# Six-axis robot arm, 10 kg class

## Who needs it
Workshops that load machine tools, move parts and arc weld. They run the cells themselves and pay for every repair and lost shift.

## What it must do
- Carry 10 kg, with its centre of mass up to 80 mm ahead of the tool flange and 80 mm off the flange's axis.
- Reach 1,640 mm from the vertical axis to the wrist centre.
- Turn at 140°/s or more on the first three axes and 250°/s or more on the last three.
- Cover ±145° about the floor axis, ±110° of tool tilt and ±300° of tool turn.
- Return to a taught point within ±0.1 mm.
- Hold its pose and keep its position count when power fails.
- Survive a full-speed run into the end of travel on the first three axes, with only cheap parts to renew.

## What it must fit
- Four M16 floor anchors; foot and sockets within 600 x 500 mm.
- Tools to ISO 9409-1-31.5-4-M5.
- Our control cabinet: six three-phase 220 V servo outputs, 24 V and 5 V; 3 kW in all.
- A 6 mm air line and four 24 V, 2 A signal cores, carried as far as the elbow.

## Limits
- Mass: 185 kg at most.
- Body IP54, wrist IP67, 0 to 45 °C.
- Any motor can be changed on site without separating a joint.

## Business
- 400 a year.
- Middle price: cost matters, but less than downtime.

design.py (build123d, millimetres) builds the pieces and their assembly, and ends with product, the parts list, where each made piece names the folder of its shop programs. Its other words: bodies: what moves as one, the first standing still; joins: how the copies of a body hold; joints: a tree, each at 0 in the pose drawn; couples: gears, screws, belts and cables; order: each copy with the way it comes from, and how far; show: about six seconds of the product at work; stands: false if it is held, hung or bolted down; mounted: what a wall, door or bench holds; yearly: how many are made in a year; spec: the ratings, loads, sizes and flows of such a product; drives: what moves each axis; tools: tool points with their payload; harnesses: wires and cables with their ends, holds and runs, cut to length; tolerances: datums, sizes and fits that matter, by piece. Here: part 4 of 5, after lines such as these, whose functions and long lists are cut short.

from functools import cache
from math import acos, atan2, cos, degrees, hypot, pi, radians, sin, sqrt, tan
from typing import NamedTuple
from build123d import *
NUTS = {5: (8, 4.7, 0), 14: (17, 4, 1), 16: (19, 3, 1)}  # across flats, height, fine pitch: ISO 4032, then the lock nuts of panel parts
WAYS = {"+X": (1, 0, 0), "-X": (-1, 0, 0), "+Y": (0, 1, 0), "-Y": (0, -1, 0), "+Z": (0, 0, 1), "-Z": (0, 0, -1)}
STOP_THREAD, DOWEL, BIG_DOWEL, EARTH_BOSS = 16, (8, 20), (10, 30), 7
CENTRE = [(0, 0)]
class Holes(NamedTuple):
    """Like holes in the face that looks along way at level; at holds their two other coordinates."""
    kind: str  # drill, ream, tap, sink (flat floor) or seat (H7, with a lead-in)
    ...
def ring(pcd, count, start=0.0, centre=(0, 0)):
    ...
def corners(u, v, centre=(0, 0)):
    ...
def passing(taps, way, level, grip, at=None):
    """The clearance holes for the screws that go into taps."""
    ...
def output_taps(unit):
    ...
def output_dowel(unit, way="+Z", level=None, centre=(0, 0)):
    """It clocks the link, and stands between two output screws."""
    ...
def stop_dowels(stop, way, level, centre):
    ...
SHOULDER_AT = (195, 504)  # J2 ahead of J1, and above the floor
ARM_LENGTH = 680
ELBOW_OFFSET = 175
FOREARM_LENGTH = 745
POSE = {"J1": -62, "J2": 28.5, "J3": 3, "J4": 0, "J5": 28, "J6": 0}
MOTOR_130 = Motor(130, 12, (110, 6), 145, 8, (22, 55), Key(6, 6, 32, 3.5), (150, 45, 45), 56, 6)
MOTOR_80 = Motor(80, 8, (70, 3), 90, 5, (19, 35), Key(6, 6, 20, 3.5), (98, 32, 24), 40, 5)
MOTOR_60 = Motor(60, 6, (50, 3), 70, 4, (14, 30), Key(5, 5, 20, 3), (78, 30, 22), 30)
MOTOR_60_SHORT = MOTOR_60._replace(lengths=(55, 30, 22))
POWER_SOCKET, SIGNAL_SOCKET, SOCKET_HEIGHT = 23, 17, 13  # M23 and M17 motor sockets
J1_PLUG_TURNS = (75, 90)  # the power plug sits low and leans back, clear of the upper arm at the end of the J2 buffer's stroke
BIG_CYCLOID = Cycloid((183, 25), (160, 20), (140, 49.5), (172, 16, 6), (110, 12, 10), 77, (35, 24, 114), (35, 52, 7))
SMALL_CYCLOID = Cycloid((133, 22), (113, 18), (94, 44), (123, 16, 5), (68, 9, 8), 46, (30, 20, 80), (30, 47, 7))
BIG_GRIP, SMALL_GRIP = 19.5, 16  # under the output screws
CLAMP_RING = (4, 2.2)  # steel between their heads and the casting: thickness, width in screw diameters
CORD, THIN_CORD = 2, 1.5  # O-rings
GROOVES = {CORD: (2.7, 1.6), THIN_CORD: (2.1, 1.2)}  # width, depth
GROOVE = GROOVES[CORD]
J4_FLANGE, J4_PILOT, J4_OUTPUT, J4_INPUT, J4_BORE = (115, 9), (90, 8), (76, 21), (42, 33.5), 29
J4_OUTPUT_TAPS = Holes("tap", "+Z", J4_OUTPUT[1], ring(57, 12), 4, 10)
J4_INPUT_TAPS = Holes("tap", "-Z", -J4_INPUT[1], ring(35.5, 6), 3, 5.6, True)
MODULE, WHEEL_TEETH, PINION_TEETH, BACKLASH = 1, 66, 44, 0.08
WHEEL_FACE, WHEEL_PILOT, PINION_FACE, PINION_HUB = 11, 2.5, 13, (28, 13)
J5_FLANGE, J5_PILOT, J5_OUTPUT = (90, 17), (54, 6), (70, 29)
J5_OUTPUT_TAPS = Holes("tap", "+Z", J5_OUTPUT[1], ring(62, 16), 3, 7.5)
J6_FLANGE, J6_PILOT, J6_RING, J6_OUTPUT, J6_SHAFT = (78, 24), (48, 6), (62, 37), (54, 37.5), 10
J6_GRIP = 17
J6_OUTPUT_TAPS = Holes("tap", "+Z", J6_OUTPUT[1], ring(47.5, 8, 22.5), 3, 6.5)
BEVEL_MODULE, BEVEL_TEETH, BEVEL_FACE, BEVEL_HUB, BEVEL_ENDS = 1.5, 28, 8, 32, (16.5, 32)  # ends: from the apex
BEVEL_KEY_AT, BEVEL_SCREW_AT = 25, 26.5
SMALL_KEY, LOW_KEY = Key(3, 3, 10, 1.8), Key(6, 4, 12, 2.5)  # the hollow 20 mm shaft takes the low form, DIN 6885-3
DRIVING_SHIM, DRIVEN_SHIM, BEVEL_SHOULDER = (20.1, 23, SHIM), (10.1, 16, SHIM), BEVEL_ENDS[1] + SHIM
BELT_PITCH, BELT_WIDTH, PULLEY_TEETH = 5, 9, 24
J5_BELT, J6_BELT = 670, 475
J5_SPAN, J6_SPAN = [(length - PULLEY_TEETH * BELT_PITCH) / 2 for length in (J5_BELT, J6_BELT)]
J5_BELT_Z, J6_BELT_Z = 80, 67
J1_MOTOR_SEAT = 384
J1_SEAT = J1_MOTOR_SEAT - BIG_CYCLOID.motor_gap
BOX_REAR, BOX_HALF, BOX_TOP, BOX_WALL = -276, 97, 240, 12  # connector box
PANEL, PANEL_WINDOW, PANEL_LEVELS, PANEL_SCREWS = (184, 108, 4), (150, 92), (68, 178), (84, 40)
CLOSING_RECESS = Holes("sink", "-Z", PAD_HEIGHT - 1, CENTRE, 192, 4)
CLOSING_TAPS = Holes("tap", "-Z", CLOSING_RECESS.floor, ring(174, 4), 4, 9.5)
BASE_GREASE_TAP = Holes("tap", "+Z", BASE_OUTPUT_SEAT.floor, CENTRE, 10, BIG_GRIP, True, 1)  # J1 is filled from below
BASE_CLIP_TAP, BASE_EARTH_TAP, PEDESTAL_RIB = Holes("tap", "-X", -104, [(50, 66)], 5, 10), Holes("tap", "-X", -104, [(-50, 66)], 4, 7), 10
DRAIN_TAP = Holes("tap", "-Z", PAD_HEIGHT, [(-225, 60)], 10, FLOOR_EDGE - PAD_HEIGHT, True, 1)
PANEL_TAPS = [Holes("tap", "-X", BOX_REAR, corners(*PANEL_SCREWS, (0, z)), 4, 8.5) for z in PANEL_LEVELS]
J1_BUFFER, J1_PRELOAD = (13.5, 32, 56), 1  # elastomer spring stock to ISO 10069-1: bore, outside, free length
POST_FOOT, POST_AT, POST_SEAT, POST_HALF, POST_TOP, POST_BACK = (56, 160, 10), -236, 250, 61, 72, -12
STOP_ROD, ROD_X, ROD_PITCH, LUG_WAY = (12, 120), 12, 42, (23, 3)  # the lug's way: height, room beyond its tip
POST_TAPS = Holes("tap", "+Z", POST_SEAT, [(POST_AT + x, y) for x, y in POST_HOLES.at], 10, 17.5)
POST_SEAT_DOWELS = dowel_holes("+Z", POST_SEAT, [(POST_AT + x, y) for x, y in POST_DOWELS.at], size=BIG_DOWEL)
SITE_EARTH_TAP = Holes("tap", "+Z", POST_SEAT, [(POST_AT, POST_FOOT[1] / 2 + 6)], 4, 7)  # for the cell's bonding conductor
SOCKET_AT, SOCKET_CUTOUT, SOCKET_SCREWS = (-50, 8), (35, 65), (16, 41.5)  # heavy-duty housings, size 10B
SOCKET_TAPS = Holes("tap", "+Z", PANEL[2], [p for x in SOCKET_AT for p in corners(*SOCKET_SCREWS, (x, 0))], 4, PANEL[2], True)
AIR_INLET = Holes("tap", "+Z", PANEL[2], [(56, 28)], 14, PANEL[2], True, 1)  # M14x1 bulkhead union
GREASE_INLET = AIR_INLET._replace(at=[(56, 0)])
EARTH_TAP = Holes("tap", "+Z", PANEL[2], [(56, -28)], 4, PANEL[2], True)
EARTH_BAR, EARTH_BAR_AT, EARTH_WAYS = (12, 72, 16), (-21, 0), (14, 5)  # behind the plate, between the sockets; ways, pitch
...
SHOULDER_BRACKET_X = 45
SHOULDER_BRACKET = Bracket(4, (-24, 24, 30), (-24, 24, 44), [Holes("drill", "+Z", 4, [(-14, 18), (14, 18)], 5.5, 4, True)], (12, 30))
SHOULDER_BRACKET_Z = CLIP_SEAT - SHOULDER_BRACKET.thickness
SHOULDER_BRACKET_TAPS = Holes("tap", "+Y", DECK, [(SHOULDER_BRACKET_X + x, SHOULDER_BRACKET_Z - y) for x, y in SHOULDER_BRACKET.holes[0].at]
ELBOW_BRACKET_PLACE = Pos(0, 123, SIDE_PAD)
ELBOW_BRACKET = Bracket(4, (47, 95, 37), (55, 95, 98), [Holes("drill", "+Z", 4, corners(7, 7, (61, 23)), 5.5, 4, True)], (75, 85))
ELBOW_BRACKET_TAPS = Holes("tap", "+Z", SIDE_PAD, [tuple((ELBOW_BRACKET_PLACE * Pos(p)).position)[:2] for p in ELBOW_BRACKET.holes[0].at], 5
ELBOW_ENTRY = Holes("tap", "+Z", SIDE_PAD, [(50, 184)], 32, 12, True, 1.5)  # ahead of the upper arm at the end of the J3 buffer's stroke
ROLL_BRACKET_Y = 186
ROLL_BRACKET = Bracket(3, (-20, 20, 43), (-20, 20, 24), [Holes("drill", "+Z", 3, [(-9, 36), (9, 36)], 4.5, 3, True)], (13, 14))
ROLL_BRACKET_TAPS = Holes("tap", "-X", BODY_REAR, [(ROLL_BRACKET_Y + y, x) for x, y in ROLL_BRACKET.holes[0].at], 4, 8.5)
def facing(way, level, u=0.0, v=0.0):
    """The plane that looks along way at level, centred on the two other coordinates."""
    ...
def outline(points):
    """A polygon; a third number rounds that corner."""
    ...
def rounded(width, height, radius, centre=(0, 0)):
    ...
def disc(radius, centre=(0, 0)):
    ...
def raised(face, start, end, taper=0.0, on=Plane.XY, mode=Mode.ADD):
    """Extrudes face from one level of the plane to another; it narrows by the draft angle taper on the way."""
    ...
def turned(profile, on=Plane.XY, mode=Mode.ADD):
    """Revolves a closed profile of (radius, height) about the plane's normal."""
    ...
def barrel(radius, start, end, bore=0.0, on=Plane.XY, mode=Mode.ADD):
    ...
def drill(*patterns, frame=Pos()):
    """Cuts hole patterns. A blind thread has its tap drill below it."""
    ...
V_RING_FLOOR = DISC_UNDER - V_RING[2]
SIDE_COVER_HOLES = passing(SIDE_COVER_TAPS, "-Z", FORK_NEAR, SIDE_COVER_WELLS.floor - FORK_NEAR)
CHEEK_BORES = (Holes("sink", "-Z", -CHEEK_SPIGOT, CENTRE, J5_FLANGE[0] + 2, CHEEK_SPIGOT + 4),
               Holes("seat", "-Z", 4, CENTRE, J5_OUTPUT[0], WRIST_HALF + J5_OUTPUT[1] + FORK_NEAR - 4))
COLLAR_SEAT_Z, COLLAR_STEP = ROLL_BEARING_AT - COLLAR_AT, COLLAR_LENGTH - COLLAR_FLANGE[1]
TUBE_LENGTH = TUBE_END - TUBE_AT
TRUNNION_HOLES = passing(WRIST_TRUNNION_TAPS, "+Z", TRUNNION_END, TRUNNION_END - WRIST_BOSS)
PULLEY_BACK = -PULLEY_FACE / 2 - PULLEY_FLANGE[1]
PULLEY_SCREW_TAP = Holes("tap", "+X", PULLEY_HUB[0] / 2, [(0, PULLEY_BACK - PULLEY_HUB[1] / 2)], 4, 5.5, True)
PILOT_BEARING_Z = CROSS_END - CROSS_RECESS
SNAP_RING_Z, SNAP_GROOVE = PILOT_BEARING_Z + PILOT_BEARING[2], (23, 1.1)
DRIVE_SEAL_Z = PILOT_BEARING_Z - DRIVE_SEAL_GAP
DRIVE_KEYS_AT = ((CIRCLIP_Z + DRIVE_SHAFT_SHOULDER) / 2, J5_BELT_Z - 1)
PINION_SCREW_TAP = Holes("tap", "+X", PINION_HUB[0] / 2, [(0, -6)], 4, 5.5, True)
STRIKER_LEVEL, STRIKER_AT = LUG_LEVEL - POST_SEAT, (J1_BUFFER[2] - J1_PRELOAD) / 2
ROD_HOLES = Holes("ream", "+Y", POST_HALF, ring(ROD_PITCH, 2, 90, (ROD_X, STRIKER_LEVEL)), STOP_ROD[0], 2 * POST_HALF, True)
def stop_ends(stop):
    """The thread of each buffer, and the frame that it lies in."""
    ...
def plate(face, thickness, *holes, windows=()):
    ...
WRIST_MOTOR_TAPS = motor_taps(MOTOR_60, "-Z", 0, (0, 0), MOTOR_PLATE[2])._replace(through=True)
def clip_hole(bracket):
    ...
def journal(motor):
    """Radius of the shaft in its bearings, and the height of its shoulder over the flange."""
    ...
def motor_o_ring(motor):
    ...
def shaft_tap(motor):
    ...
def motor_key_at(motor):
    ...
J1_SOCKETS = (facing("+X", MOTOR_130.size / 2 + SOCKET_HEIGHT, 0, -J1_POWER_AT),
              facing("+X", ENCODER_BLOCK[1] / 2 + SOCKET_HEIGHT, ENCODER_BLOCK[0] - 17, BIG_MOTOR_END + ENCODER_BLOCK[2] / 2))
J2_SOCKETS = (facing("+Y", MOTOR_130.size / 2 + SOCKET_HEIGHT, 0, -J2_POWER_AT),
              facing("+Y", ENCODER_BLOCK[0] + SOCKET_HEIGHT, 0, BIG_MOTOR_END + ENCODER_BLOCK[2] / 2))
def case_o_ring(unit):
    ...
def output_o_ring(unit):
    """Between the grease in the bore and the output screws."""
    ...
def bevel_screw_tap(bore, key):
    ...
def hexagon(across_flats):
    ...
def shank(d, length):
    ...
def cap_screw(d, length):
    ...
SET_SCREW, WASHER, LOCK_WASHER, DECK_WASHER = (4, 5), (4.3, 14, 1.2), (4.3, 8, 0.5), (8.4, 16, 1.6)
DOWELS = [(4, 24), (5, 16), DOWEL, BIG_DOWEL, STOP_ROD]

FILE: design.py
def make_deck_plug():
    """DIN 910 M12x1.5."""
    with BuildPart() as plug:
        turned([*shank(12, 12), (8.5, 0), (8.5, 3), (0, 3)])
        raised(hexagon(13), 3, 9)
    return plug.part


STANDOFF_TAP = Holes("tap", "+Z", STANDOFF, CENTRE, 3, STANDOFF, True)


def make_standoff():
    return plate(hexagon(5.5), STANDOFF, STANDOFF_TAP)


MOTOR_LABEL, J2_LABEL_AT = (60, 30, 0.5), (45, 350)  # J2's lies on the flat near side of the turret's saddle


def make_motor_label():
    """It calls for the tool to come off and the arm to be hung or propped before the motor is taken out."""
    return plate(rounded(*MOTOR_LABEL[:2], 3), MOTOR_LABEL[2])


def stop_buffer(size):
    with BuildPart() as buffer:
        turned([*shank(size.stud, 8), (size.d / 2, 0), (size.d / 2, size.length, 2), (0, size.length)])
    return buffer.part


def nut_thread(d):
    return Holes("tap", "+Z", NUTS[d][1], CENTRE, d, NUTS[d][1], True, NUTS[d][2])


def nut(d):
    flats, height, _ = NUTS[d]
    with BuildPart() as part:
        raised(hexagon(flats), 0, height)
        turned([(0, 0), (flats / 2 - 0.05, 0), (0.6 * flats, 0.07 * flats), (0.6 * flats, height - 0.07 * flats), (flats / 2 - 0.05, height), (0, height)], mode=Mode.INTERSECT)
        drill(nut_thread(d))
    return part.part


def clip_eye(size):
    """The middle of a P-clip's loop; its screw stands on the origin and the harness runs along y."""
    return Pos(-size / 2 - CLIP_REACH, 0, size / 2 + CLIP_WALL)


def p_clip(size):
    x, _, z = clip_eye(size).position
    with BuildPart() as clip:
        raised(outline([(x, -CLIP_WIDTH / 2), (6, -CLIP_WIDTH / 2, 4), (6, CLIP_WIDTH / 2, 4), (x, CLIP_WIDTH / 2)]), 0, CLIP_TAB)
        barrel(size / 2 + CLIP_WALL - 0.1, -CLIP_WIDTH / 2 - 1, CLIP_WIDTH / 2 + 1, size / 2, facing("+Y", 0, x, z))
        drill(Holes("drill", "-Z", 0, CENTRE, 5.3, CLIP_TAB, True))
    return clip.part


CONDUIT_THREAD, CONDUIT_GRIP = (ELBOW_ENTRY.d, ELBOW_ENTRY.pitch, 10), 16


def make_conduit_fitting():
    """One of two like halves that lock together round the finished harness, with seals between them, under the hexagon and round its sleeve."""
    d, _, length = CONDUIT_THREAD
    with BuildPart() as fitting:
        raised(hexagon(38), 0, 7)
        turned([(0, -length), (d / 2, -length), (d / 2, 7), (17, 7), (17, 26, 2), (0, 26)])
        turned([(0, -length), (13, -length), (11, 2 - length), (11, 6), (ARM_CLIP / 2, 6), (ARM_CLIP / 2, 26), (0, 26)], mode=Mode.SUBTRACT)
        split(bisect_by=Plane.XZ)
    return fitting.part


SOCKET_FLANGE, INSERT_BACK, UNION_BACK, USER_SOCKET_BACK, FITTING_MOUTH = 4, -8, -16, -10, 16


def make_base_socket():
    """Bulkhead housing of a heavy-duty connector, size 10B, with its locking lever."""
    with BuildPart() as housing:
        raised(rounded(43, 93, 4), 0, SOCKET_FLANGE)
        raised(rounded(43, 73, 4), SOCKET_FLANGE, 28)
        raised(rounded(50, 46, 2), 12, 22)
        raised(rounded(*SOCKET_CUTOUT, 2), 0, 28, mode=Mode.SUBTRACT)
        drill(passing(SOCKET_TAPS, "-Z", 0, SOCKET_FLANGE, corners(*SOCKET_SCREWS)))
    return housing.part


SIGNAL_CONTACTS = [Holes("sink", "+Z", 26, [(4.8 * i - 12, 7 * k - 21) for i in range(6) for k in range(7)], 2.4, 8)]
POWER_CONTACTS = [Holes("sink", "+Z", 26, [(x, module + row) for module in (-15, 0, 15) for x in places], d, 8)
                  for places, row, d in (((-10, 0, 10), 3, 5), ((-10.5, -3.5, 3.5, 10.5), -4, 2.4))]


def base_insert(contacts):
    with BuildPart() as insert:
        raised(rounded(SOCKET_CUTOUT[0] - 2, SOCKET_CUTOUT[1] - 8, 2), INSERT_BACK, 26)
        raised(rounded(*SOCKET_CUTOUT, 2), 14, 18)
        drill(*contacts)
    return insert.part


def make_earth_bar():
    (width, length, height), (ways, pitch) = EARTH_BAR, EARTH_WAYS
    with BuildPart() as bar:
        raised(rounded(width, length + 18, 2), 0, SOCKET_FLANGE)
        raised(rounded(width, length, 1), SOCKET_FLANGE, height)
        drill(passing(EARTH_BAR_TAPS, "-Z", 0, SOCKET_FLANGE, [(0, y) for _, y in EARTH_BAR_TAPS.at]),
              Holes("sink", "+Z", height, [(0, pitch * (k - (ways - 1) / 2)) for k in range(ways)], 4, 10))
    return bar.part


def make_air_union():
    """Push-in bulkhead union for 6 mm tube."""
    with BuildPart() as union:
        turned([(3.05, UNION_BACK), (5.5, UNION_BACK), (5.5, UNION_BACK + 3), (AIR_INLET.d / 2, UNION_BACK + 3), (AIR_INLET.d / 2, 0), (8, 0), (8, 14, 1), (5, 14), (5, 15), (6.5, 15), (6.5, 17), (3.05, 17)])
        raised(hexagon(19).cut(disc(4)), 0, 7)
    return union.part


def make_grease_fitting():
    """Straight push-in fitting, M10x1, for 6 mm tube."""
    with BuildPart() as fitting:
        turned([(2, -8), (5, -8), (5, 0), (6, 0), (6, FITTING_MOUTH, 1), (3.05, FITTING_MOUTH), (3.05, 2), (2, 2)])
        raised(hexagon(13).cut(disc(4)), 0, 7)
    return fitting.part


def make_grease_nipple():
    """Bulkhead cone nipple, DIN 71412, with its ball shut, and a push-in end for 6 mm tube."""
    with BuildPart() as nipple:
        raised(hexagon(17), 0, 6)
        turned([(0, UNION_BACK), (5.5, UNION_BACK), (5.5, UNION_BACK + 3), (GREASE_INLET.d / 2, UNION_BACK + 3), (GREASE_INLET.d / 2, 0), (4, 6), (2.4, 10),
                (3.25, 12.5, 1), (2, 16), (0, 16)])
        drill(Holes("sink", "-Z", UNION_BACK, CENTRE, 6.1, 14), Holes("drill", "-Z", UNION_BACK, CENTRE, 2, 30))
    return nipple.part


def make_user_socket():
    """Circular panel socket, M16x1."""
    with BuildPart() as socket:
        turned([(6, USER_SOCKET_BACK + 3), (8, USER_SOCKET_BACK + 3), (8, 0), (12.5, 0), (12.5, 3, 1), (10, 3), (10, 14, 1), (7, 14), (7, 4), (6, 4), (6, 2), (7, 2), (7, 0), (6, 0)])
    return socket.part


def make_user_insert():
    with BuildPart() as insert:
        barrel(6, USER_SOCKET_BACK, 4)
        barrel(7, 0, 2)
        for at in ring(7, 4, 45):
            raised(disc(0.7, at), 4, 11)
    return insert.part



def at(frame, way, level, u=0.0, v=0.0):
    return frame * facing(way, level, u, v).location


def on(frame, holes, lift=0.0):
    """The places on the mouths of a hole pattern."""
    return [at(frame, holes.way, holes.level, *p) * Pos(0, 0, lift) for p in holes.at]


def spot(frame, x=0.0, y=0.0, z=0.0):
    return [round(v, 4) for v in (frame * Pos(x, y, z)).position]


def way_of(frame, way="+Z"):
    return [round(v, 7) for v in (frame * Pos(WAYS[way])).position - frame.position]


FLIP = Rot(180, 0, 0)
BASE = Rot(0, 0, 180 - POSE["J1"])
TURRET = Plane((0, 0, 0), x_dir=(-1, 0, 0), z_dir=(0, 1, 0)).location
ARM = TURRET * Pos(SHOULDER_AT) * Rot(0, 0, 90 + POSE["J2"])
ELBOW = ARM * Pos(ARM_LENGTH, 0) * Rot(0, 0, POSE["J3"] - 90)
FORK = ELBOW * Pos(FOREARM_LENGTH, ELBOW_OFFSET)
WRIST = FORK * Rot(0, 0, POSE["J5"])

CONNECTOR_PLATE, BATTERY_COVER = [BASE * Plane((BOX_REAR - GASKET_SET, 0, z), x_dir=(0, -1, 0), z_dir=(-1, 0, 0)).location for z in PANEL_LEVELS]
BASE_SOCKETS = [CONNECTOR_PLATE * Pos(x, 0, PANEL[2]) for x in SOCKET_AT]
POST_PLACE = at(BASE, "+Z", POST_SEAT, POST_AT)
STRIKERS = [at(POST_PLACE, way, side * STRIKER_AT, ROD_X, STRIKER_LEVEL) for way, side in (("+Y", 1), ("-Y", -1))]
EARTH_BAR_PLACE = at(CONNECTOR_PLATE, "-Z", 0, *EARTH_BAR_AT)
ENCODER_BOARD = at(BATTERY_COVER, "-Z", -STANDOFF)
J1_MOTOR, J1_REDUCER = at(TURRET, "-Y", J1_MOTOR_SEAT) * Rot(0, 0, 90), at(TURRET, "-Y", J1_SEAT)
J2_MOTOR, J2_REDUCER = at(TURRET, "+Z", J2_MOTOR_SEAT, *SHOULDER_AT) * Rot(0, 0, 180), at(TURRET, "+Z", J2_SEAT, *SHOULDER_AT)
J1_PLUGS = [J1_MOTOR * socket.location * Rot(0, 0, turn) for socket, turn in zip(J1_SOCKETS, J1_PLUG_TURNS)]
J2_PLUGS = [J2_MOTOR * socket.location for socket in J2_SOCKETS]
J3_REDUCER = at(ELBOW, "+Z", J3_SEAT)
J4_MOTOR, J4_REDUCER = at(ELBOW, "+X", J4_MOTOR_SEAT, *J4_MOTOR_AXIS) * Rot(0, 0, -90), at(ELBOW, "+X", J4_SEAT, *J4_AXIS)
J4_ROTOR = J4_MOTOR * Rot(0, 0, 180 / PINION_TEETH)
J4_PINION = J4_ROTOR * Pos(0, 0, journal(MOTOR_60)[1] + PINION_HUB[1])
SLEEVE, COLLAR, TUBE = [at(ELBOW, "+X", x, *J4_AXIS) for x in (SLEEVE_AT, COLLAR_AT, TUBE_AT)]
USER_PLATE = at(ELBOW, "-Z", -SIDE_PAD, *SIDE_AT)
J5_MOTOR, J6_MOTOR = [at(FORK, "+Z", FORK_FAR, -span) for span in (J5_SPAN, J6_SPAN)]
J5_REDUCER, J6_REDUCER = at(WRIST, "-Z", -WRIST_HALF), at(WRIST, "+X", WRIST_NOSE)
MESH = Rot(0, 0, 90 + POSE["J5"] - 180 / BEVEL_TEETH)  # brings the second mitre gear's gaps to the first one's teeth
TOOL_FLANGE = J6_REDUCER * Pos(0, 0, J6_OUTPUT[1])
NEAR_COVERS = at(FORK, "-Z", FORK_NEAR)

ENTRY = TURRET * Rot(0, -ENTRY_AT, 0) * Pos(0, DECK)
ELBOW_FITTING = on(ELBOW, ELBOW_ENTRY)[0]
SHOULDER_BRACKET_PLACE = at(TURRET, "+Y", DECK, SHOULDER_BRACKET_X, SHOULDER_BRACKET_Z)
ROLL_BRACKET_PLACE = at(ELBOW, "+X", BODY_REAR - ROLL_BRACKET.thickness, ROLL_BRACKET_Y) * Rot(0, 0, -90)
CLIP_NAMES = {TRUNK_CLIP: "Trunk clip", ARM_CLIP: "Arm clip", LEAD_CLIP: "Lead clip", WRIST_CLIP: "Wrist clip"}
CLIPS = {  # from the base outward: size, place
    "base loop": (TRUNK_CLIP, on(BASE, BASE_CLIP_TAP)[0] * Rot(0, 0, 90)),
    "turret loop": (TRUNK_CLIP, on(TURRET * LOOP_BRACKET_PLACE, clip_hole(LOOP_BRACKET))[0] * Rot(0, 0, -132)),
    "deck": (TRUNK_CLIP, on(TURRET, DECK_CLIP_TAPS)[0] * Rot(0, 0, 180 - DECK_CLIP_AT)),
    "J2 lead": (LEAD_CLIP, on(TURRET, DECK_CLIP_TAPS)[1] * Rot(0, 0, -LEAD_CLIP_AT)),
    "shoulder": (ARM_CLIP, on(SHOULDER_BRACKET_PLACE, clip_hole(SHOULDER_BRACKET))[0] * Rot(0, 0, -78)),
    "arm low": (ARM_CLIP, on(ARM, ARM_CLIP_TAPS)[0] * Rot(0, 0, ARM_CLIP_TURN - 90)),
    "arm high": (ARM_CLIP, on(ARM, ARM_CLIP_TAPS)[1] * Rot(0, 0, ARM_CLIP_TURN - 90)),
    "elbow": (ARM_CLIP, on(ELBOW * ELBOW_BRACKET_PLACE, clip_hole(ELBOW_BRACKET))[0] * Rot(0, 0, -90)),
    "roll": (WRIST_CLIP, on(ROLL_BRACKET_PLACE, clip_hole(ROLL_BRACKET))[0]),
    "fork": (WRIST_CLIP, on(FORK, FORK_CLIP_TAP)[0] * Rot(0, 0, FORK_CLIP_TURN)),
}

# ================================================================ order of assembly; each step also records its copies' places

COPIES = {}  # piece: [(body, place), ...]
JOINS, EARTHS = [], {}
LINERS = ["Floor liner", "Cove liner", "Wall liner", "Pedestal liner"]
CAP_SCREW, PAINTED_SCREW, OUTPUT_SCREW = "Cap screw M{}x{}, thread lock", "Painted screw M{}x{}, thread lock", "Output screw M{}x{}, thread lock"
# Both sides of the cycloidal reducers take class 12.9: M5 at 9, M6 at 15.6, M8 at 37 and M10 at 73 N m.
# With a friction of 0.15 the cases hold 2700 N m at J1 and J2, and 1370 N m at J3
CASE_SCREW = "Case screw M{}x{}, thread lock"
BUTTON_SCREW, PAINTED_BUTTON = "Button screw M4x10, nylon patch", "Painted button screw M4x10, thread lock"


def copy(piece, body, place):
    COPIES.setdefault(piece, []).append((body, place))
    return last(piece)


def last(piece):
    return f"{piece}-{len(COPIES[piece])}"


def unit(parts, frame, way="+Z", travel=40):
    """Copies (piece, body, place) that come in together from one way of frame."""
    return {"put": [copy(*part) for part in parts], "from": way_of(frame, way), "travel": travel}


def put(piece, body, places, way="+Z", travel=40, join=None):
    places = places if isinstance(places, list) else [places]
    step = unit([(piece, body, place) for place in places], places[0], way, travel)
    if join:
        JOINS.extend([name, last(join[1]), join[0]] for name in step["put"])
    return step


def group(name, steps, frame, way="+Z", travel=60):
    return [{"group": name, "steps": [{"put": steps[0]["put"]}, *steps[1:]]}, {"put": ["@" + name], "from": way_of(frame, way), "travel": travel}]


def screws(body, frame, taps, grip, length, kind=CAP_SCREW):
    return put(kind.format(taps.d, length), body, on(frame, taps, grip), travel=length + 2)


def buttons(body, frame, taps, grip, kind=BUTTON_SCREW):
    return put(kind, body, on(frame, taps, grip), travel=12)


def plug(body, frame, tap):
    return put("Grease plug", body, on(frame, tap), travel=12)

def clip(name, body, bracket=None):
    """It is closed round the harness, which is there already."""
    size, place = CLIPS[name]
    steps = [put(CLIP_NAMES[size], body, place, travel=20), put(CAP_SCREW.format(5, 12 if bracket else 10), body, place * Pos(0, 0, CLIP_TAB), travel=14)]
    CLIPS[name] += tuple(steps[0]["put"])
    return steps + ([put("Nut M5", body, at(place, "-Z", -bracket.thickness), travel=10)] if bracket else [])


def earth(name, body, frame, tap):
    place = on(frame, tap)[0]
    steps = [put("Earth lock washer", body, place, travel=150), put("Earth stud", body, place * Pos(0, 0, LOCK_WASHER[2]), travel=150)]
    EARTHS[name] = last("Earth stud"), COPIES["Earth stud"][-1][1]
    return steps


def panel_part(pieces, body, panel, tap):
    """It is screwed into its panel, and locked by a nut behind."""
    return [unit([(piece, body, on(panel, tap)[0]) for piece in pieces], panel), put(f"Lock nut M{tap.d}", body, on(panel, tap.flipped), travel=20)]


def key(size, body, shaft, d, middle, into):
    return put(f"Key {size.width}x{size.length}", body, shaft * Pos(d / 2 - size.depth, 0, middle), "+X", 10, ("press", into))


def dowels(body, frame, holes, length, into):
    """Pressed in to 1 mm off the floor of their holes."""
    return put(f"Dowel {holes.d}x{length}", body, on(frame, holes, 1 - holes.depth), travel=length + 2, join=("press", into))


def set_screw(body, frame, tap, shaft, size):
    """It bears on the key."""
    return put("Set screw, thread lock", body, on(frame, tap._replace(level=shaft / 2 + size.proud + SET_SCREW[1])), travel=12)


def bearing(name, inner, outer, place, way):
    return unit([(f"{name} inner ring", inner, place), (f"{name} outer ring", outer, place)], place, way, 30)


def servo(name, motor, body, rotor, place, turned_to=None, sealed=True):
    """A motor with its key, and the O-ring in its flange."""
    shaft = turned_to or place
    steps = [unit([(f"{name} stator", body, place), (f"{name} rotor", rotor, shaft), (f"{name} brake", body, place), (f"{name} encoder", body, place)], place)]
    if sealed:
        steps.append(put(f"Motor O-ring {motor.size}", body, place * Pos(0, 0, -GROOVE[1] / 2), travel=60))
    return steps + [key(motor.key, rotor, shaft, motor.shaft[0], motor_key_at(motor), f"{name} rotor")]


def geared_servo(joint, kind, motor, reducer, body, place, housing, length):
    """Lip seal, then the motor with the reducer's input gear on its shaft."""
    rotor = f"{joint} rotor"
    return [put(f"{kind} input seal", body, place * Pos(0, 0, motor.pilot[1] + 4), "-Z", 30, ("press", housing)),
            *group(f"{joint} motor", [*servo(f"{joint} motor", motor, body, rotor, place),
                                      put(f"{kind} reducer input gear", rotor, place, travel=60),
                                      put(CAP_SCREW.format(motor.end_screw, length), rotor, place * Pos(0, 0, reducer.gear[2]), travel=length + 2)], place, "-Z", 130)]


def cycloid(joint, kind, reducer, case, output):
    """A reducer with its diamond pin and two O-rings; case and output are (body, place)."""
    hole = output_dowel(reducer)
    pin = on(output[1], hole, 1 - hole.depth)[0] * Rot(0, 0, 180 / reducer.output_bolts[1])
    return group(f"{joint} reducer", [unit([(f"{kind} reducer case", *case), (f"{kind} reducer output", *output)], case[1]),
                                      put("Diamond pin", output[0], pin, travel=DOWEL[1] + 2, join=("press", f"{kind} reducer output")),
                                      put(f"{kind} case O-ring", case[0], case[1] * Pos(0, 0, -8), "-Z", 20),
                                      put(f"{kind} output O-ring", output[0], output[1] * Pos(0, 0, reducer.output[1] - GROOVE[1] / 2), travel=10)], case[1])


def end_stop(piece, stop, body, link, frame, taps, centre):
    place = frame * Pos(*centre, taps.level) * Rot(0, 0, stop.bearing) * facing(taps.way, 0).location
    return [dowels(body, frame, stop_dowels(stop, taps.way, taps.level, centre), stop.dowel[1], link),
            put(piece, body, place), screws(body, frame, taps, stop.grip, stop.grip + STOP_THREAD),
            *(put(f"{piece} buffer", body, on(place * end, tap), travel=12) for tap, end in stop_ends(stop))]


def output_screws(ring_piece, reducer, place, grip, length, body="upper arm"):
    return [put(ring_piece, body, place * Pos(0, 0, reducer.output[1] + grip), travel=70),
            screws(body, place, output_taps(reducer), grip + CLAMP_RING[0], length, OUTPUT_SCREW)]


def line_drum(piece):
    """The open sheet is wound in round the pedestal, through the drum's mouth, and pressed on."""
    JOINS.append([name := copy(piece, "base", BASE), last("Base"), "glue"])
    return {"put": [name], "in_place": "wound"}


def black_cap(piece, place, taps):
    return [put(f"{piece} gasket", "elbow", place, travel=100), put(piece, "elbow", place * Pos(0, 0, GASKET_SET), travel=100),
            buttons("elbow", ELBOW, taps, CAP_WALL + GASKET_SET)]


def wrist_servo(joint, place, span, pulley_z, flip):
    """Motor, sliding plate and pulley go in through the fork's window as one."""
    rotor = f"{joint} rotor"
    shaft = place * Rot(0, 0, span % BELT_PITCH / BELT_PITCH * 360 / PULLEY_TEETH)
    pulley = shaft * Pos(0, 0, pulley_z - FORK_FAR) * flip
    slots = MOTOR_PLATE_TAPS._replace(at=corners(*MOTOR_PLATE_SCREWS, (-span, 0)))
    return [*group(f"{joint} motor", [*servo("Wrist motor", MOTOR_60_SHORT, "forearm", rotor, place, shaft, False),
                                      put("Motor plate", "forearm", place),
                                      screws("forearm", place, WRIST_MOTOR_TAPS, MOTOR_60.flange, 10),
                                      unit([("Motor pulley", rotor, pulley)], place),
                                      set_screw(rotor, pulley, PULLEY_SCREW_TAP, MOTOR_60.shaft[0], MOTOR_60.key)], place, travel=120),
            screws("forearm", FORK, slots, MOTOR_PLATE[2], 10)]


ORDER = [
    # Base
    {"put": [copy("Base", "base", BASE)]},
    put("Grease fitting", "base", on(BASE, BASE_GREASE_TAP.flipped), travel=12),
    put("Drain plug", "base", on(BASE, DRAIN_TAP), travel=12),
    *map(line_drum, LINERS),
    put("V-ring", "base", at(BASE, "+Z", V_RING_FLOOR), travel=20),
    # J1: the turret lies upside down in a turn-over stand and takes its reducer; the base is let down on the pin and screwed on
    *group("turret", [put("Turret", "turret", TURRET),
                      *cycloid("J1", "Main", BIG_CYCLOID, ("turret", J1_REDUCER), ("base", at(BASE, "-Z", J1_SEAT))),
                      screws("turret", TURRET, J1_CASE_TAPS, BIG_CYCLOID.flange[1], 35, CASE_SCREW),
                      put("Deck washer", "turret", on(TURRET, TRANSPORT_TAPS.flipped)),
                      screws("turret", TURRET, TRANSPORT_TAPS.flipped, DECK_WASHER[2], 16),
                      put("Deck plug", "turret", at(TURRET, "+Y", DECK, *DECK_PLUG_TAP.at[0]), travel=14),
                      plug("turret", TURRET, J1_GREASE[2]), plug("turret", TURRET, J2_GREASE[2])], BASE, travel=80),
    *output_screws("Shoulder clamp ring", BIG_CYCLOID, at(BASE, "-Z", J1_SEAT), BIG_GRIP, 40, "base"),
    dowels("base", BASE, POST_SEAT_DOWELS, BIG_DOWEL[1], "Base"),
    # The J1 stop's rods are pressed in with retaining compound
    *group("J1 stop", [put("Stop post", "base", POST_PLACE),
                       unit([("J1 stop striker", "base", place) for place in STRIKERS], POST_PLACE, travel=80),
                       unit([("J1 stop buffer", "base", place) for place in on(POST_PLACE, ROD_HOLES, -POST_HALF - J1_BUFFER[2] / 2)], POST_PLACE, "+X"),
                       put("Dowel {}x{}".format(*STOP_ROD), "base", on(POST_PLACE, ROD_HOLES, -POST_HALF - STOP_ROD[1] / 2), travel=125, join=("press", "Stop post"))], POST_PLACE, travel=20),
    screws("base", BASE, POST_TAPS, POST_FOOT[2], 25),
    *earth("site earth", "base", BASE, SITE_EARTH_TAP),
    put("Closing plate", "base", at(BASE, "-Z", CLOSING_RECESS.floor), travel=10),
    buttons("base", BASE, CLOSING_TAPS, SHEET),
    *geared_servo("J1", "Main", MOTOR_130, BIG_CYCLOID, "turret", J1_MOTOR, "Turret", 70),
    screws("turret", TURRET, J1_MOTOR_TAPS, MOTOR_130.flange, 25),
    put("Shoulder bracket", "turret", SHOULDER_BRACKET_PLACE),
    screws("turret", TURRET, SHOULDER_BRACKET_TAPS, SHOULDER_BRACKET.thickness, 12),
    # J2
    *cycloid("J2", "Main", BIG_CYCLOID, ("turret", J2_REDUCER), ("upper arm", at(ARM, "+Z", J2_SEAT))),
    screws("turret", TURRET, J2_CASE_TAPS, BIG_CYCLOID.flange[1], 35, CASE_SCREW),
    *end_stop("J2 stop", J2_STOP, "turret", "Turret", TURRET, J2_STOP_TAPS, SHOULDER_AT),
    *group("upper arm", [put("Upper arm", "upper arm", ARM),
                         *end_stop("J2 stop dog", J2_DOG, "upper arm", "Upper arm", ARM, DOG_TAPS[0], LOWER_SEAT.at[0]),
                         *end_stop("J3 stop dog", J3_DOG, "upper arm", "Upper arm", ARM, DOG_TAPS[1], UPPER_SEAT.at[0]),
                         *(plug("upper arm", ARM, tap) for tap in HUB_DRAINS)], ARM),
    *output_screws("Shoulder clamp ring", BIG_CYCLOID, at(ARM, "+Z", J2_SEAT), BIG_GRIP, 40),
    put("Shoulder hub cover", "upper arm", at(ARM, "+Z", LOWER_HUB[1])),
    buttons("upper arm", ARM, HUB_TAPS[0], SHEET),
    *geared_servo("J2", "Main", MOTOR_130, BIG_CYCLOID, "turret", J2_MOTOR, "Turret", 70),
    screws("turret", TURRET, J2_MOTOR_TAPS, MOTOR_130.flange, 25),
    # J3
    *group("elbow", [put("Elbow housing", "elbow", ELBOW),
                     *cycloid("J3", "Elbow", SMALL_CYCLOID, ("elbow", J3_REDUCER), ("upper arm", at(ARM, "+Z", J3_SEAT, ARM_LENGTH))),
                     screws("elbow", ELBOW, J3_CASE_TAPS, SMALL_CYCLOID.flange[1], 35, CASE_SCREW),
                     *end_stop("J3 stop", J3_STOP, "elbow", "Elbow housing", ELBOW, J3_STOP_TAPS, (0, 0)),
                     plug("elbow", ELBOW, J3_GREASE), plug("elbow", ELBOW, J4_GREASE[2])], ELBOW, "-Z"),
    *output_screws("Elbow clamp ring", SMALL_CYCLOID, at(ARM, "+Z", J3_SEAT, ARM_LENGTH), SMALL_GRIP, 35),
    put("Elbow hub cover", "upper arm", at(ARM, "+Z", UPPER_HUB[1], ARM_LENGTH)),
    buttons("upper arm", ARM, HUB_TAPS[1], SHEET),
    *geared_servo("J3", "Elbow", MOTOR_80, SMALL_CYCLOID, "elbow", ELBOW, "Elbow housing", 55),
    screws("elbow", ELBOW, J3_MOTOR_TAPS, MOTOR_80.flange, 20),
    # J4
    put("Guard tube seal", "elbow", at(ELBOW, "+X", J4_MOTOR_BORES[1].floor, *J4_AXIS), travel=90, join=("press", "Elbow housing")),
    *group("J4 reducer", [unit([("J4 reducer housing", "elbow", J4_REDUCER), ("J4 reducer output", "forearm", J4_REDUCER), ("J4 wave generator", "J4 input", J4_REDUCER)], J4_REDUCER),
                          put("J4 wheel", "J4 input", J4_REDUCER * Pos(0, 0, J4_INPUT_TAPS.level), "-Z"),
                          screws("J4 input", J4_REDUCER, J4_INPUT_TAPS, WHEEL_FACE, 16)], J4_REDUCER, travel=80),
    dowels("elbow", ELBOW, J4_DOWEL, 24, "Elbow housing"),
    *group("sleeve", [put("Bearing sleeve", "elbow", SLEEVE), put("Sleeve O-ring", "elbow", SLEEVE * Pos(0, 0, SLEEVE_FLOOR / 2), "-Z", 10)], SLEEVE),
    screws("elbow", ELBOW, J4_TAPS, J4_FLANGE[1] + SLEEVE_FLOOR, 30),
    put("Collar seal", "elbow", at(ELBOW, "-X", J4_SEAL_AT, *J4_AXIS), "-Z", 50, ("press", "Bearing sleeve")),
    *group("collar", [put("Collar", "forearm", COLLAR),
                      bearing("Roll bearing", "forearm", "elbow", COLLAR * Pos(0, 0, COLLAR_SEAT_Z), "-Z") | {"travel": 70},
                      put("Collar wear sleeve", "forearm", at(ELBOW, "+X", WEAR_SLEEVE_AT, *J4_AXIS), "-Z", 50, ("press", "Collar")),
                      put("Guard tube", "forearm", COLLAR * Pos(0, 0, COLLAR_FLOOR), travel=170, join=("glue", "Collar")),  # retaining compound, which also seals
                      *(put(f"Collar O-ring {d}", "forearm", COLLAR * Pos(0, 0, GROOVE[1] / 2), "-Z", 110) for d in COLLAR_O_RINGS)], COLLAR, travel=170),
    screws("forearm", J4_REDUCER, J4_OUTPUT_TAPS, COLLAR_FLOOR, 20),
    *group("J4 motor", [*servo("J4 motor", MOTOR_60, "elbow", "J4 rotor", J4_MOTOR, J4_ROTOR),
                        put("J4 pinion", "J4 rotor", J4_PINION),
                        set_screw("J4 rotor", J4_PINION, PINION_SCREW_TAP, MOTOR_60.shaft[0], MOTOR_60.key)], J4_MOTOR, "-Z", 160),
    screws("elbow", ELBOW, J4_MOTOR_TAPS, MOTOR_60.flange, 12),
    *group("forearm", [put("Fork", "forearm", FORK), dowels("forearm", FORK, FORK_DOWEL, 16, "Fork"), put("Forearm tube", "forearm", TUBE, "-Z"),
                       put("Forearm clamp ring", "forearm", at(TUBE, "-Z", TUBE_LENGTH - TUBE_FLOOR), travel=170),
                       screws("forearm", FORK, FORK_TUBE_TAPS, TUBE_FLOOR + CLAMP_RING[0], 30)], TUBE),
    *(screws("forearm", COLLAR, COLLAR_TAPS._replace(at=COLLAR_TAPS.at[k:k + 3]), TUBE_FLANGE, 20, PAINTED_SCREW) for k in (0, 6, 3, 9)),
    bearing("Support bearing", "wrist", "forearm", at(FORK, "-Z", FORK_BEARING_BORES[0].floor), "+Z") | {"travel": 115},
    put("Pivot seal", "forearm", at(FORK, "-Z", PIVOT_BOSS), "-Z", 20, ("press", "Fork")),  # greased, with its lip toward the bearing
    # J6: the wrist is built on the bench and set between the cheeks
    *group("wrist", [put("Wrist housing", "wrist", WRIST),
                     *(put(f"{joint} reducer O-ring", "wrist", place * Pos(0, 0, -GROOVE[1] / 2), travel=10) for joint, place in (("J5", J5_REDUCER), ("J6", J6_REDUCER))),
                     *(plug("wrist", WRIST, port[2]) for port in WRIST_GREASE),
                     *group("J6 reducer", [unit([("J6 reducer housing", "wrist", J6_REDUCER), ("J6 reducer bearing ring", "wrist", J6_REDUCER),
                                                 ("J6 reducer output", "flange", J6_REDUCER), ("J6 wave generator", "J6 input", J6_REDUCER * MESH)], J6_REDUCER),
                                           put("Driven gear shim", "J6 input", at(WRIST, "+X", BEVEL_ENDS[1]), "-Z"),
                                           key(SMALL_KEY, "J6 input", J6_GEAR := at(WRIST, "+X", 0) * MESH, J6_SHAFT, BEVEL_KEY_AT, "J6 wave generator"),
                                           put("Driven mitre gear", "J6 input", J6_GEAR, "-Z"),
                                           set_screw("J6 input", J6_GEAR, bevel_screw_tap(J6_SHAFT, SMALL_KEY), J6_SHAFT, SMALL_KEY)], J6_REDUCER),
                     screws("wrist", WRIST, WRIST_J6_TAPS, J6_GRIP, 25),
                     put("Tool flange", "flange", TOOL_FLANGE),
                     screws("flange", J6_REDUCER, J6_OUTPUT_TAPS, FLANGE_GRIP, 8)], FORK, "+X", 120),
    *group("trunnion", [put("Trunnion", "wrist", WRIST),
                        put("Trunnion O-ring", "wrist", at(WRIST, "+Z", TRUNNION_O_RING_Z), "-Z", 10),
                        put("Trunnion seal", "wrist", at(WRIST, "-Z", CROSS_SEAL_Z), "-Z", 20, ("press", "Trunnion")),
                        bearing("Shaft bearing", "J6 pulley shaft", "wrist", at(FORK, "+Z", BEVEL_SHOULDER), "-Z"),
                        # The shaft stands on its pulley end and takes the outer bearing, pressed on by its inner ring.
                        # With a blank in its keyseat it then passes the seal, into the inner bearing, whose inner ring lies on a tube anvil
                        *group("J6 pulley shaft", [put("J6 pulley shaft", "J6 pulley shaft", FORK),
                                                   bearing("Shaft bearing", "J6 pulley shaft", "wrist", at(FORK, "-Z", TRUNNION_END), "+Z") | {"travel": 50}], FORK, travel=50),
                        put("Drive shaft seal", "J6 pulley shaft", at(FORK, "-Z", DRIVE_SEAL_Z), "-Z", 20, ("press", "J6 pulley shaft")),
                        put("Driving gear shim", "J6 pulley shaft", at(FORK, "+Z", BEVEL_ENDS[1]), "-Z"),
                        key(LOW_KEY, "J6 pulley shaft", FORK, SHAFT_BEARING[0], BEVEL_KEY_AT, "J6 pulley shaft"),
                        put("Driving mitre gear", "J6 pulley shaft", FORK, "-Z"),
                        set_screw("J6 pulley shaft", FORK, bevel_screw_tap(SHAFT_BEARING[0], LOW_KEY), SHAFT_BEARING[0], LOW_KEY)], FORK),
    screws("wrist", WRIST, WRIST_TRUNNION_TAPS, TRUNNION_HOLES.depth, 25),
    # J5: the drive shaft passes its seal under a fitting sleeve, and only then takes the reducer's key
    *group("J5 drive shaft", [put("J5 drive shaft", "J5 input", FORK),
                              bearing("Pilot bearing", "J5 input", "J6 pulley shaft", at(FORK, "+Z", PILOT_BEARING_Z), "+Z"),
                              key(SMALL_KEY, "J5 input", FORK, PILOT_BEARING[0], DRIVE_KEYS_AT[1], "J5 drive shaft")], FORK, travel=150),
    put("Snap ring", "J6 pulley shaft", at(FORK, "+Z", SNAP_RING_Z), travel=20),
    key(SMALL_KEY, "J5 input", FORK, PILOT_BEARING[0], DRIVE_KEYS_AT[0], "J5 drive shaft"),
    unit([("J5 reducer housing", "wrist", J5_REDUCER), ("J5 circular spline", "forearm", J5_SPLINE := at(FORK, "-Z", -WRIST_HALF)),
          ("J5 wave generator", "J5 input", J5_SPLINE)], J5_SPLINE, travel=50),
    screws("wrist", WRIST, WRIST_J5_TAPS, J5_FLANGE[1], 25),
    put("Circlip", "J5 input", at(FORK, "-Z", CIRCLIP_Z - 0.05), travel=20),
    bearing("End bearing", "J5 input", "forearm", at(FORK, "-Z", END_BEARING_Z), "+Z"),
    *group("cheek plate", [put("Cheek plate", "forearm", NEAR_COVERS),
                           put("Cheek plate O-ring", "forearm", NEAR_COVERS * Pos(0, 0, CHEEK_BORES[1].floor + GROOVES[THIN_CORD][1] / 2), "-Z", 20)], NEAR_COVERS),
    screws("forearm", FORK, CHEEK_TAPS, CHEEK_GRIP, 20, PAINTED_SCREW),
    screws("forearm", J5_SPLINE, J5_OUTPUT_TAPS, CHEEK_OUTPUT_GRIP, 12, PAINTED_SCREW),
    # Wrist motors and belts. The belts are endless: each is slipped over its pulleys, not wound
    *wrist_servo("J6", J6_MOTOR, J6_SPAN, J6_BELT_Z, FLIP),
    {"put": [copy("J6 belt", "forearm", at(FORK, "+Z", J6_BELT_Z))], "in_place": "wound"},
    *wrist_servo("J5", J5_MOTOR, J5_SPAN, J5_BELT_Z, Pos()),
    put("J5 pulley", "J5 input", at(FORK, "-Z", J5_BELT_Z), "-Z"),
    put("End washer", "J5 input", FAR_END := at(FORK, "+Z", J5_BELT_Z - PULLEY_BACK)),
    put(CAP_SCREW.format(4, 10), "J5 input", FAR_END * Pos(0, 0, WASHER[2]), travel=12),
    {"put": [copy("J5 belt", "forearm", at(FORK, "+Z", J5_BELT_Z))], "in_place": "wound"},
    # Both harnesses are laid now; then come their clips, earth studs and plugs, the panels and the covers
    *clip("fork", "forearm"), *earth("fork earth", "forearm", FORK, FORK_EARTH[1]),
    *group("roll bracket", [put("Roll bracket", "elbow", ROLL_BRACKET_PLACE), *clip("roll", "elbow", ROLL_BRACKET)], ROLL_BRACKET_PLACE, "-Z", 100),
    screws("elbow", ELBOW, ROLL_BRACKET_TAPS, ROLL_BRACKET.thickness, 10),
    *earth("elbow earth", "elbow", ELBOW, ELBOW_EARTH_TAP),
    # The fitting's halves are closed round the harness, then screwed in
    *group("conduit fitting", [put("Conduit fitting", "elbow", ELBOW_FITTING * Rot(0, 0, turn), "-Y", 25) for turn in (90, 270)], ELBOW, travel=20),
    *group("elbow bracket", [put("Elbow bracket", "elbow", ELBOW * ELBOW_BRACKET_PLACE), *clip("elbow", "elbow", ELBOW_BRACKET)], ELBOW),
    screws("elbow", ELBOW, ELBOW_BRACKET_TAPS, ELBOW_BRACKET.thickness, 12),
    *clip("arm high", "upper arm"), *clip("arm low", "upper arm"), *earth("arm earth", "upper arm", ARM, ARM_EARTH_TAP),
    *clip("shoulder", "turret", SHOULDER_BRACKET),
    group("loop bracket", [put("Loop bracket", "turret", TURRET * LOOP_BRACKET_PLACE), *clip("turret loop", "turret", LOOP_BRACKET)], TURRET)[0],
    {"put": ["@loop bracket"], "path": [[0, 0, 4], [5 * v for v in way_of(TURRET * LOOP_BRACKET_PLACE, "-Y")], [0, 0, 80]]},
    screws("turret", TURRET, LOOP_BRACKET_TAPS, LOOP_BRACKET.thickness, 10),
    *clip("deck", "turret"), *clip("J2 lead", "turret"), *earth("turret earth", "turret", TURRET, TURRET_EARTH_TAP),
    put("Entry seal", "turret", ENTRY * Pos(0, 0, -ENTRY_THICKNESS / 2), "+Y", join=("glue", "Turret")),  # bedded in the cover's sealant

    *clip("base loop", "base"), *earth("base earth", "base", BASE, BASE_EARTH_TAP),
    put("Panel gasket", "base", [panel * Pos(0, 0, -GASKET_SET) for panel in (CONNECTOR_PLATE, BATTERY_COVER)]),
    *group("connector plate", [put("Connector plate", "base", CONNECTOR_PLATE),
                               *(unit([(f"{kind} socket", "base", place), (f"{kind} socket insert", "base", place)], place)
                                 for kind, place in zip(("Power", "Signal"), BASE_SOCKETS)),
                               screws("base", CONNECTOR_PLATE, SOCKET_TAPS, SOCKET_FLANGE, 8),
                               *panel_part(["Air union"], "base", CONNECTOR_PLATE, AIR_INLET),
                               *panel_part(["Grease nipple"], "base", CONNECTOR_PLATE, GREASE_INLET),
                               put("Earth bar", "base", EARTH_BAR_PLACE), screws("base", CONNECTOR_PLATE, EARTH_BAR_TAPS.flipped, SOCKET_FLANGE, 8),
                               *earth("plate earth", "base", CONNECTOR_PLATE, EARTH_TAP.flipped)], CONNECTOR_PLATE),
    buttons("base", BASE, PANEL_TAPS[0], PANEL[2] + GASKET_SET),
    *group("battery cover", [put("Battery cover", "base", BATTERY_COVER),
                             put("Standoff", "base", [at(BATTERY_COVER, "-Z", 0, *p) for p in BOARD_HOLES]),
                             put(CAP_SCREW.format(3, 8), "base", [at(BATTERY_COVER, "+Z", PANEL[2], *p) for p in BOARD_HOLES]),
                             put("Encoder board", "base", ENCODER_BOARD),
                             put(CAP_SCREW.format(3, 8), "base", [at(ENCODER_BOARD, "+Z", BOARD[2], *p) for p in BOARD_HOLES])], BATTERY_COVER),
    buttons("base", BASE, PANEL_TAPS[1], PANEL[2] + GASKET_SET),
    put("Turret cover", "turret", at(TURRET, "+Y", DECK)),
    screws("turret", TURRET, HUMP_TAPS, HUMP_EAR_HEIGHT, 20) | {"travel": 60},
    *(put(piece, "turret", place, travel=12) for plugs in (J1_PLUGS, J2_PLUGS) for piece, place in zip(("Power plug", "Encoder plug"), plugs)),
    *group("side plate", [put("Side plate", "elbow", USER_PLATE),
                          *panel_part(["User socket", "User socket insert"], "elbow", USER_PLATE, USER_SOCKET_TAP),
                          *panel_part(["Air union"], "elbow", USER_PLATE, USER_AIR_TAP)], USER_PLATE, travel=20),
    buttons("elbow", ELBOW, SIDE_TAPS, SIDE_PLATE[2], PAINTED_BUTTON),
    *black_cap("Elbow cap", at(ELBOW, "-Z", BARREL_NEAR), ELBOW_CAP_TAPS),
    *black_cap("Rear cap", at(ELBOW, "-X", BODY_REAR, (ELBOW_OFFSET + BODY_LOW) / 2), REAR_CAP_TAPS),
    put("Side cover", "forearm", NEAR_COVERS),
    screws("forearm", NEAR_COVERS, SIDE_COVER_TAPS, SIDE_COVER_HOLES.depth, 20),
    put("Belt cover gasket", "forearm", at(FORK, "+Z", FORK_FAR)),
    put("Belt cover", "forearm", at(FORK, "+Z", FORK_FAR + GASKET_SET)),
    screws("forearm", FORK, BELT_COVER_TAPS, BELT_COVER_GRIP + GASKET_SET, 16),
    # Labels at the motors of J2 to J5
    put("Motor label", "turret", at(TURRET, "-Z", -SADDLE_R, *J2_LABEL_AT), travel=20, join=("glue", "Turret")),
    put("Motor label", "elbow", at(ELBOW, "-Z", BARREL_NEAR) * Pos(0, 0, GASKET_SET + ELBOW_CAP[2]), travel=20, join=("glue", "Elbow cap")),
    put("Motor label", "elbow", at(ELBOW, "-X", BODY_REAR, (ELBOW_OFFSET + BODY_LOW) / 2) * Pos(0, 0, GASKET_SET + REAR_CAP[0]), travel=20, join=("glue", "Rear cap")),
    put("Motor label", "forearm", at(FORK, "+Z", FORK_FAR + GASKET_SET + BELT_COVER_HEIGHT, -J5_SPAN), travel=20, join=("glue", "Belt cover")),
]
# The lip seals are drawn as pressed in; free, their rubber shells are 0.2 larger than their seats
JOINS += [[ring_copy, f"{seat}-1", "press"] for ring_copy, seat in (
    ("Roll bearing inner ring-1", "Collar"), ("Support bearing outer ring-1", "Fork"), ("Shaft bearing inner ring-1", "J6 pulley shaft"),
    ("Shaft bearing inner ring-2", "J6 pulley shaft"), ("Pilot bearing outer ring-1", "J6 pulley shaft"), ("Pilot bearing inner ring-1", "J5 drive shaft"),
    ("End bearing inner ring-1", "J5 drive shaft"))]


def placed(piece, shape):
    return [place * shape for _, place in COPIES[piece]]


def cap_screws(d, length, kind=CAP_SCREW):
    return placed(kind.format(d, length), cap_screw(d, length))


# ================================================================ pieces, joints and drives

YELLOW, BLACK = "#f7bd0e paint", "#121214 paint"
CAST_ALUMINIUM, ALUMINIUM, SHEET_STEEL = "aluminium A356", "aluminium 6061-T6", "mild steel S235"
MADE = [
    (CAST_ALUMINIUM, YELLOW, ["Base"]),
    ("ductile iron", YELLOW, ["Turret"]),
    (CAST_ALUMINIUM, YELLOW, ["Turret cover", "Upper arm", "Elbow housing", "Forearm tube", "Fork", "Side cover", "Cheek plate", "Belt cover", "Wrist housing"]),
    (ALUMINIUM, YELLOW, ["Bearing sleeve"]),
    (ALUMINIUM, "anodised aluminium", ["Collar", "Motor pulley", "J5 pulley"]),
    ("aluminium 5052-H32", YELLOW, ["Shoulder hub cover", "Elbow hub cover"]),
    (SHEET_STEEL, YELLOW, ["Connector plate", "Battery cover", "Side plate", "Shoulder bracket", "Elbow bracket"]),
    (SHEET_STEEL, "zinc steel", ["Closing plate", "Loop bracket", "Roll bracket", "Motor plate"]),
    ("steel C45", YELLOW, ["Stop post", "J2 stop", "J3 stop", "J3 stop dog"]),
    ("steel C45", "zinc steel", ["J2 stop dog"]),
    ("steel C45", "blackened steel", ["Trunnion", "Shoulder clamp ring", "Elbow clamp ring", "Forearm clamp ring"]),
    ("steel C45", "nickel", ["Tool flange"]),
    ("stainless steel 304", "stainless steel", ["Guard tube"]),
    ("alloy steel 42CrMo4", "blackened steel", ["J5 drive shaft", "J6 pulley shaft", "J4 wheel", "J4 pinion", "J1 stop striker"]),
    ("ABS V0", "#0c0c0e plastic", ["Elbow cap", "Rear cap"]),
    ("rubber NBR", "black rubber", ["Belt cover gasket", "Panel gasket", "Elbow cap gasket", "Rear cap gasket", "Entry seal"]),
    ("PET", "white plastic", LINERS),
    ("FR4", "green", ["Encoder board"]),
]


def female(*patterns):
    return [{"male": False, "d": h.d, "pitch": h.pitch, "from": spot(place), "to": spot(place, z=-h.depth)} for h in patterns for place in on(Pos(), h)]


def male(d, pitch, length, place=Pos()):
    return [{"male": True, "d": d, "pitch": pitch, "from": spot(place), "to": spot(place, z=-length)}]


def bought(name, material, finish, grams, threads=None, **more):
    return {"bought": name, "material": material, "finish": finish, "grams": grams, **({"threads": threads} if threads else {}), **more}


def servo_pieces(piece, motor, watts, torque, brake, grams, sockets=None):
    name = (f"AC servo motor, {motor.size} frame, 220 V, {watts} W, {torque} N m at 3000 rpm, 5000 rpm at most, shaft seal, "
            f"with 24 V spring brake {brake} N m and 17-bit multi-turn absolute encoder")
    plugs = [male(d, 1, 9, socket.location) for d, socket in zip((POWER_SOCKET, SIGNAL_SOCKET), sockets)] if sockets else [None, None]
    return {f"{piece} stator": bought(name, "aluminium", BLACK, round(0.55 * grams), plugs[0]),
            f"{piece} rotor": bought(name, "steel", "bright steel", round(0.25 * grams), motor.end_screw and female(shaft_tap(motor))),
            f"{piece} brake": bought(name, "steel", BLACK, round(0.16 * grams)),
            f"{piece} encoder": bought(name, "aluminium", BLACK, round(0.04 * grams), plugs[1])}


def o_ring_piece(mean_d, cord=CORD):
    return bought(f"O-ring {round(mean_d - cord)} x {cord}, NBR 70", "rubber NBR", "black rubber", round(mean_d / 80, 1))


def seal_piece(size):
    return bought("rotary shaft seal {} x {} x {}, type A, FKM".format(*size), "rubber FKM", "black rubber", round((size[1] ** 2 - size[0] ** 2) * size[2] / 1000, 1))


def cycloid_pieces(kind, reducer, name, grams):
    return {f"{kind} reducer case": bought(name, "alloy steel", "grey steel", grams[0]),
            f"{kind} reducer output": bought(name, "alloy steel", "bright steel", grams[1], female(output_taps(reducer))),
            f"{kind} reducer input gear": bought(name, "hardened steel", "blackened steel", grams[2]),
            f"{kind} input seal": seal_piece(reducer.seal),
            f"{kind} case O-ring": o_ring_piece(case_o_ring(reducer)),
            f"{kind} output O-ring": o_ring_piece(output_o_ring(reducer))}


J4_UNIT = "strain wave reducer, hollow unit 25, 50 to 1, 39 N m, bore 29, with crossed roller bearing"
J5_UNIT = "strain wave reducer, hat unit 20, 80 to 1, 34 N m, with crossed roller bearing"
J6_UNIT = "strain wave reducer, shaft input unit 17, 50 to 1, 16 N m, with crossed roller bearing"
HEAVY_DUTY = {"Power": "heavy-duty connector, bulkhead housing 10B with three crimp modules, 9 pins 40 A 690 V, 12 pins 10 A 400 V and leading PE, coded",
              "Signal": "heavy-duty connector, bulkhead housing 10B with crimp insert, 42 pins and PE, 250 V, 10 A, coded"}
USER_SOCKET = "circular panel socket M16x1, flange 25, 4 pins with screw terminals, 125 V, 5 A"
PIECES = {
    **{name: {"folder": name.lower().replace(" ", "_"), "material": material, "finish": finish, **({"flexible": True} if name in LINERS else {})}
       for material, finish, names in MADE for name in names},
    **servo_pieces("J1 motor", MOTOR_130, 1500, 4.8, 12, 8500, J1_SOCKETS),
    **servo_pieces("J2 motor", MOTOR_130, 2000, 6.4, 12, 9200, J2_SOCKETS),
    **servo_pieces("J3 motor", MOTOR_80, 1000, 3.2, 3.8, 3600),
    **servo_pieces("J4 motor", MOTOR_60, 400, 1.27, 1.3, 1600),
    **servo_pieces("Wrist motor", MOTOR_60_SHORT, 200, 0.64, 1.3, 1200),
    **cycloid_pieces("Main", BIG_CYCLOID, "cycloidal reducer, two-stage, size 60N, 121 to 1, 600 N m, main bearings 2000 N m", (2700, 5800, 400)),
    **cycloid_pieces("Elbow", SMALL_CYCLOID, "cycloidal reducer, two-stage, size 25N, 126 to 1, 245 N m, main bearings 784 N m", (1300, 2300, 200)),
    "J4 reducer housing": bought(J4_UNIT, "alloy steel", "grey steel", 1200),
    "J4 reducer output": bought(J4_UNIT, "bearing steel", "bright steel", 550, female(J4_OUTPUT_TAPS)),
    "J4 wave generator": bought(J4_UNIT, "alloy steel", "bright steel", 280, female(J4_INPUT_TAPS)),
    "J5 reducer housing": bought(J5_UNIT, "alloy steel", "blackened steel", 420),
    "J5 circular spline": bought(J5_UNIT, "bearing steel", "grey steel", 280, female(J5_OUTPUT_TAPS)),
    "J5 wave generator": bought(J5_UNIT, "alloy steel", "bright steel", 110),
    "J6 reducer housing": bought(J6_UNIT, "alloy steel", YELLOW, 430),
    "J6 reducer bearing ring": bought(J6_UNIT, "bearing steel", BLACK, 90),
    "J6 reducer output": bought(J6_UNIT, "bearing steel", "bright steel", 200, female(J6_OUTPUT_TAPS)),
    "J6 wave generator": bought(J6_UNIT, "alloy steel", "bright steel", 90),
    **{f"{which} mitre gear": bought(f"mitre bevel gear, module 1.5, 28 teeth, hardened and ground, bore {bore}, keyway {size.width}", "hardened steel", "grey steel", grams, female(bevel_screw_tap(bore, size)))
       for which, bore, size, grams in (("Driving", SHAFT_BEARING[0], LOW_KEY, 75), ("Driven", J6_SHAFT, SMALL_KEY, 100))},
    **{f"{which} gear shim": bought("shim ring {:.0f} x {} x {}, steel".format(*size), "spring steel", "bright steel", 0.5) for which, size in (("Driving", DRIVING_SHIM), ("Driven", DRIVEN_SHIM))},
    **{f"{joint} belt": bought(f"timing belt HTD 5M, {BELT_WIDTH} wide, endless, {length} long, {length // BELT_PITCH} teeth", "rubber", "black rubber", length // 28, flexible=True)
       for joint, length in (("J5", J5_BELT), ("J6", J6_BELT))},
    **{f"{name} bearing {which} ring": bought("ball bearing {}-2RS, {} x {} x {}".format(number, *size), "bearing steel", "bright steel", round(grams * share, 1))
       for name, number, size, grams in (("Roll", 6817, ROLL_BEARING, 270), ("Support", 6812, SUPPORT_BEARING, 104), ("Shaft", 6804, SHAFT_BEARING, 18),
                                         ("Pilot", 6900, PILOT_BEARING, 9.5), ("End", 688, END_BEARING, 4))
       for which, share in (("inner", 0.33), ("outer", 0.67))},
    "Collar seal": seal_piece(J4_SEAL),
    "Collar wear sleeve": bought("shaft wear sleeve 85 x 17, wall 0.28, hard stainless steel, ground free of lead to Ra 0.4", "stainless steel", "stainless steel", 10),
    **{f"Collar O-ring {d}": o_ring_piece(d) for d in COLLAR_O_RINGS},
    "Guard tube seal": seal_piece(GUARD_SEAL),
    "Pivot seal": seal_piece(PIVOT_SEAL),
    "Trunnion seal": seal_piece(CROSS_SEAL),
    "Drive shaft seal": seal_piece(DRIVE_SEAL),
    **{f"{name} O-ring": o_ring_piece(d) for name, d in (("Sleeve", SLEEVE_O_RING), ("J5 reducer", J5_O_RING), ("J6 reducer", J6_O_RING), ("Trunnion", TRUNNION_O_RING))},
    "Cheek plate O-ring": o_ring_piece(CHEEK_O_RING, THIN_CORD),
    **{f"Motor O-ring {motor.size}": o_ring_piece(motor_o_ring(motor)) for motor in (MOTOR_130, MOTOR_80, MOTOR_60)},
    **{f"Key {w}x{length}": bought(f"feather key {w}x{h}x{length}, round ends, DIN 6885", "steel C45", "bright steel", round(w * h * length / 135, 1))
       for w, h, length, _ in (MOTOR_130.key, MOTOR_80.key, MOTOR_60.key, SMALL_KEY, LOW_KEY)},
    **{f"Dowel {d}x{length}": bought(f"hardened dowel pin {d} m6 x {length}, steel, ISO 8734", "hardened steel, 60 HRC", "ground steel", round(d * d * length / 162, 1))
       for d, length in DOWELS},
    "Diamond pin": bought("hardened locating pin, shank 8 m6 x 10, diamond head 8 f7 x 10, steel", "hardened steel, 60 HRC", "ground steel", 6.5),
    **{name: bought(f"cushioned cable clip for a {size} mm bundle, M5", "zinc steel", "black rubber", size / 2) for size, name in CLIP_NAMES.items()},
    **{name: bought(f"angled circular plug M{d}, {rating}, keyed", "zinc", BLACK, grams, female(Holes("tap", "-Z", -9, CENTRE, d, 9, fine=1)))
       for name, d, rating, grams in (("Power plug", POWER_SOCKET, "6 pins, 630 V, 28 A", 140), ("Encoder plug", SIGNAL_SOCKET, "7 pins, 60 V, 3 A", 70))},
    **{f"{kind} socket": bought(name, "aluminium", "grey paint", 130) for kind, name in HEAVY_DUTY.items()},
    **{f"{kind} socket insert": bought(name, "PC", "light grey plastic", 70) for kind, name in HEAVY_DUTY.items()},
    "Earth bar": bought(f"earth bar, {EARTH_WAYS[0]} push-in terminals to 4 mm2, 32 A, two M4 feet", "brass", "nickel", 90),
    "User socket": bought(USER_SOCKET, "zinc", "nickel", 18, male(USER_SOCKET_TAP.d, 1, 7)),
    "User socket insert": bought(USER_SOCKET, "bakelite", "black plastic", 3),
    "Air union": bought("push-in pneumatic bulkhead union M14x1, 6 mm tube, 10 bar", "brass", "chrome", 35, male(AIR_INLET.d, 1, 13)),
    "Conduit fitting": bought("split conduit fitting M32x1.5, two halves with their seals, IP54, with a rubber insert for a 17 mm sleeved bundle", "PA6", "black plastic", 10, male(*CONDUIT_THREAD)),
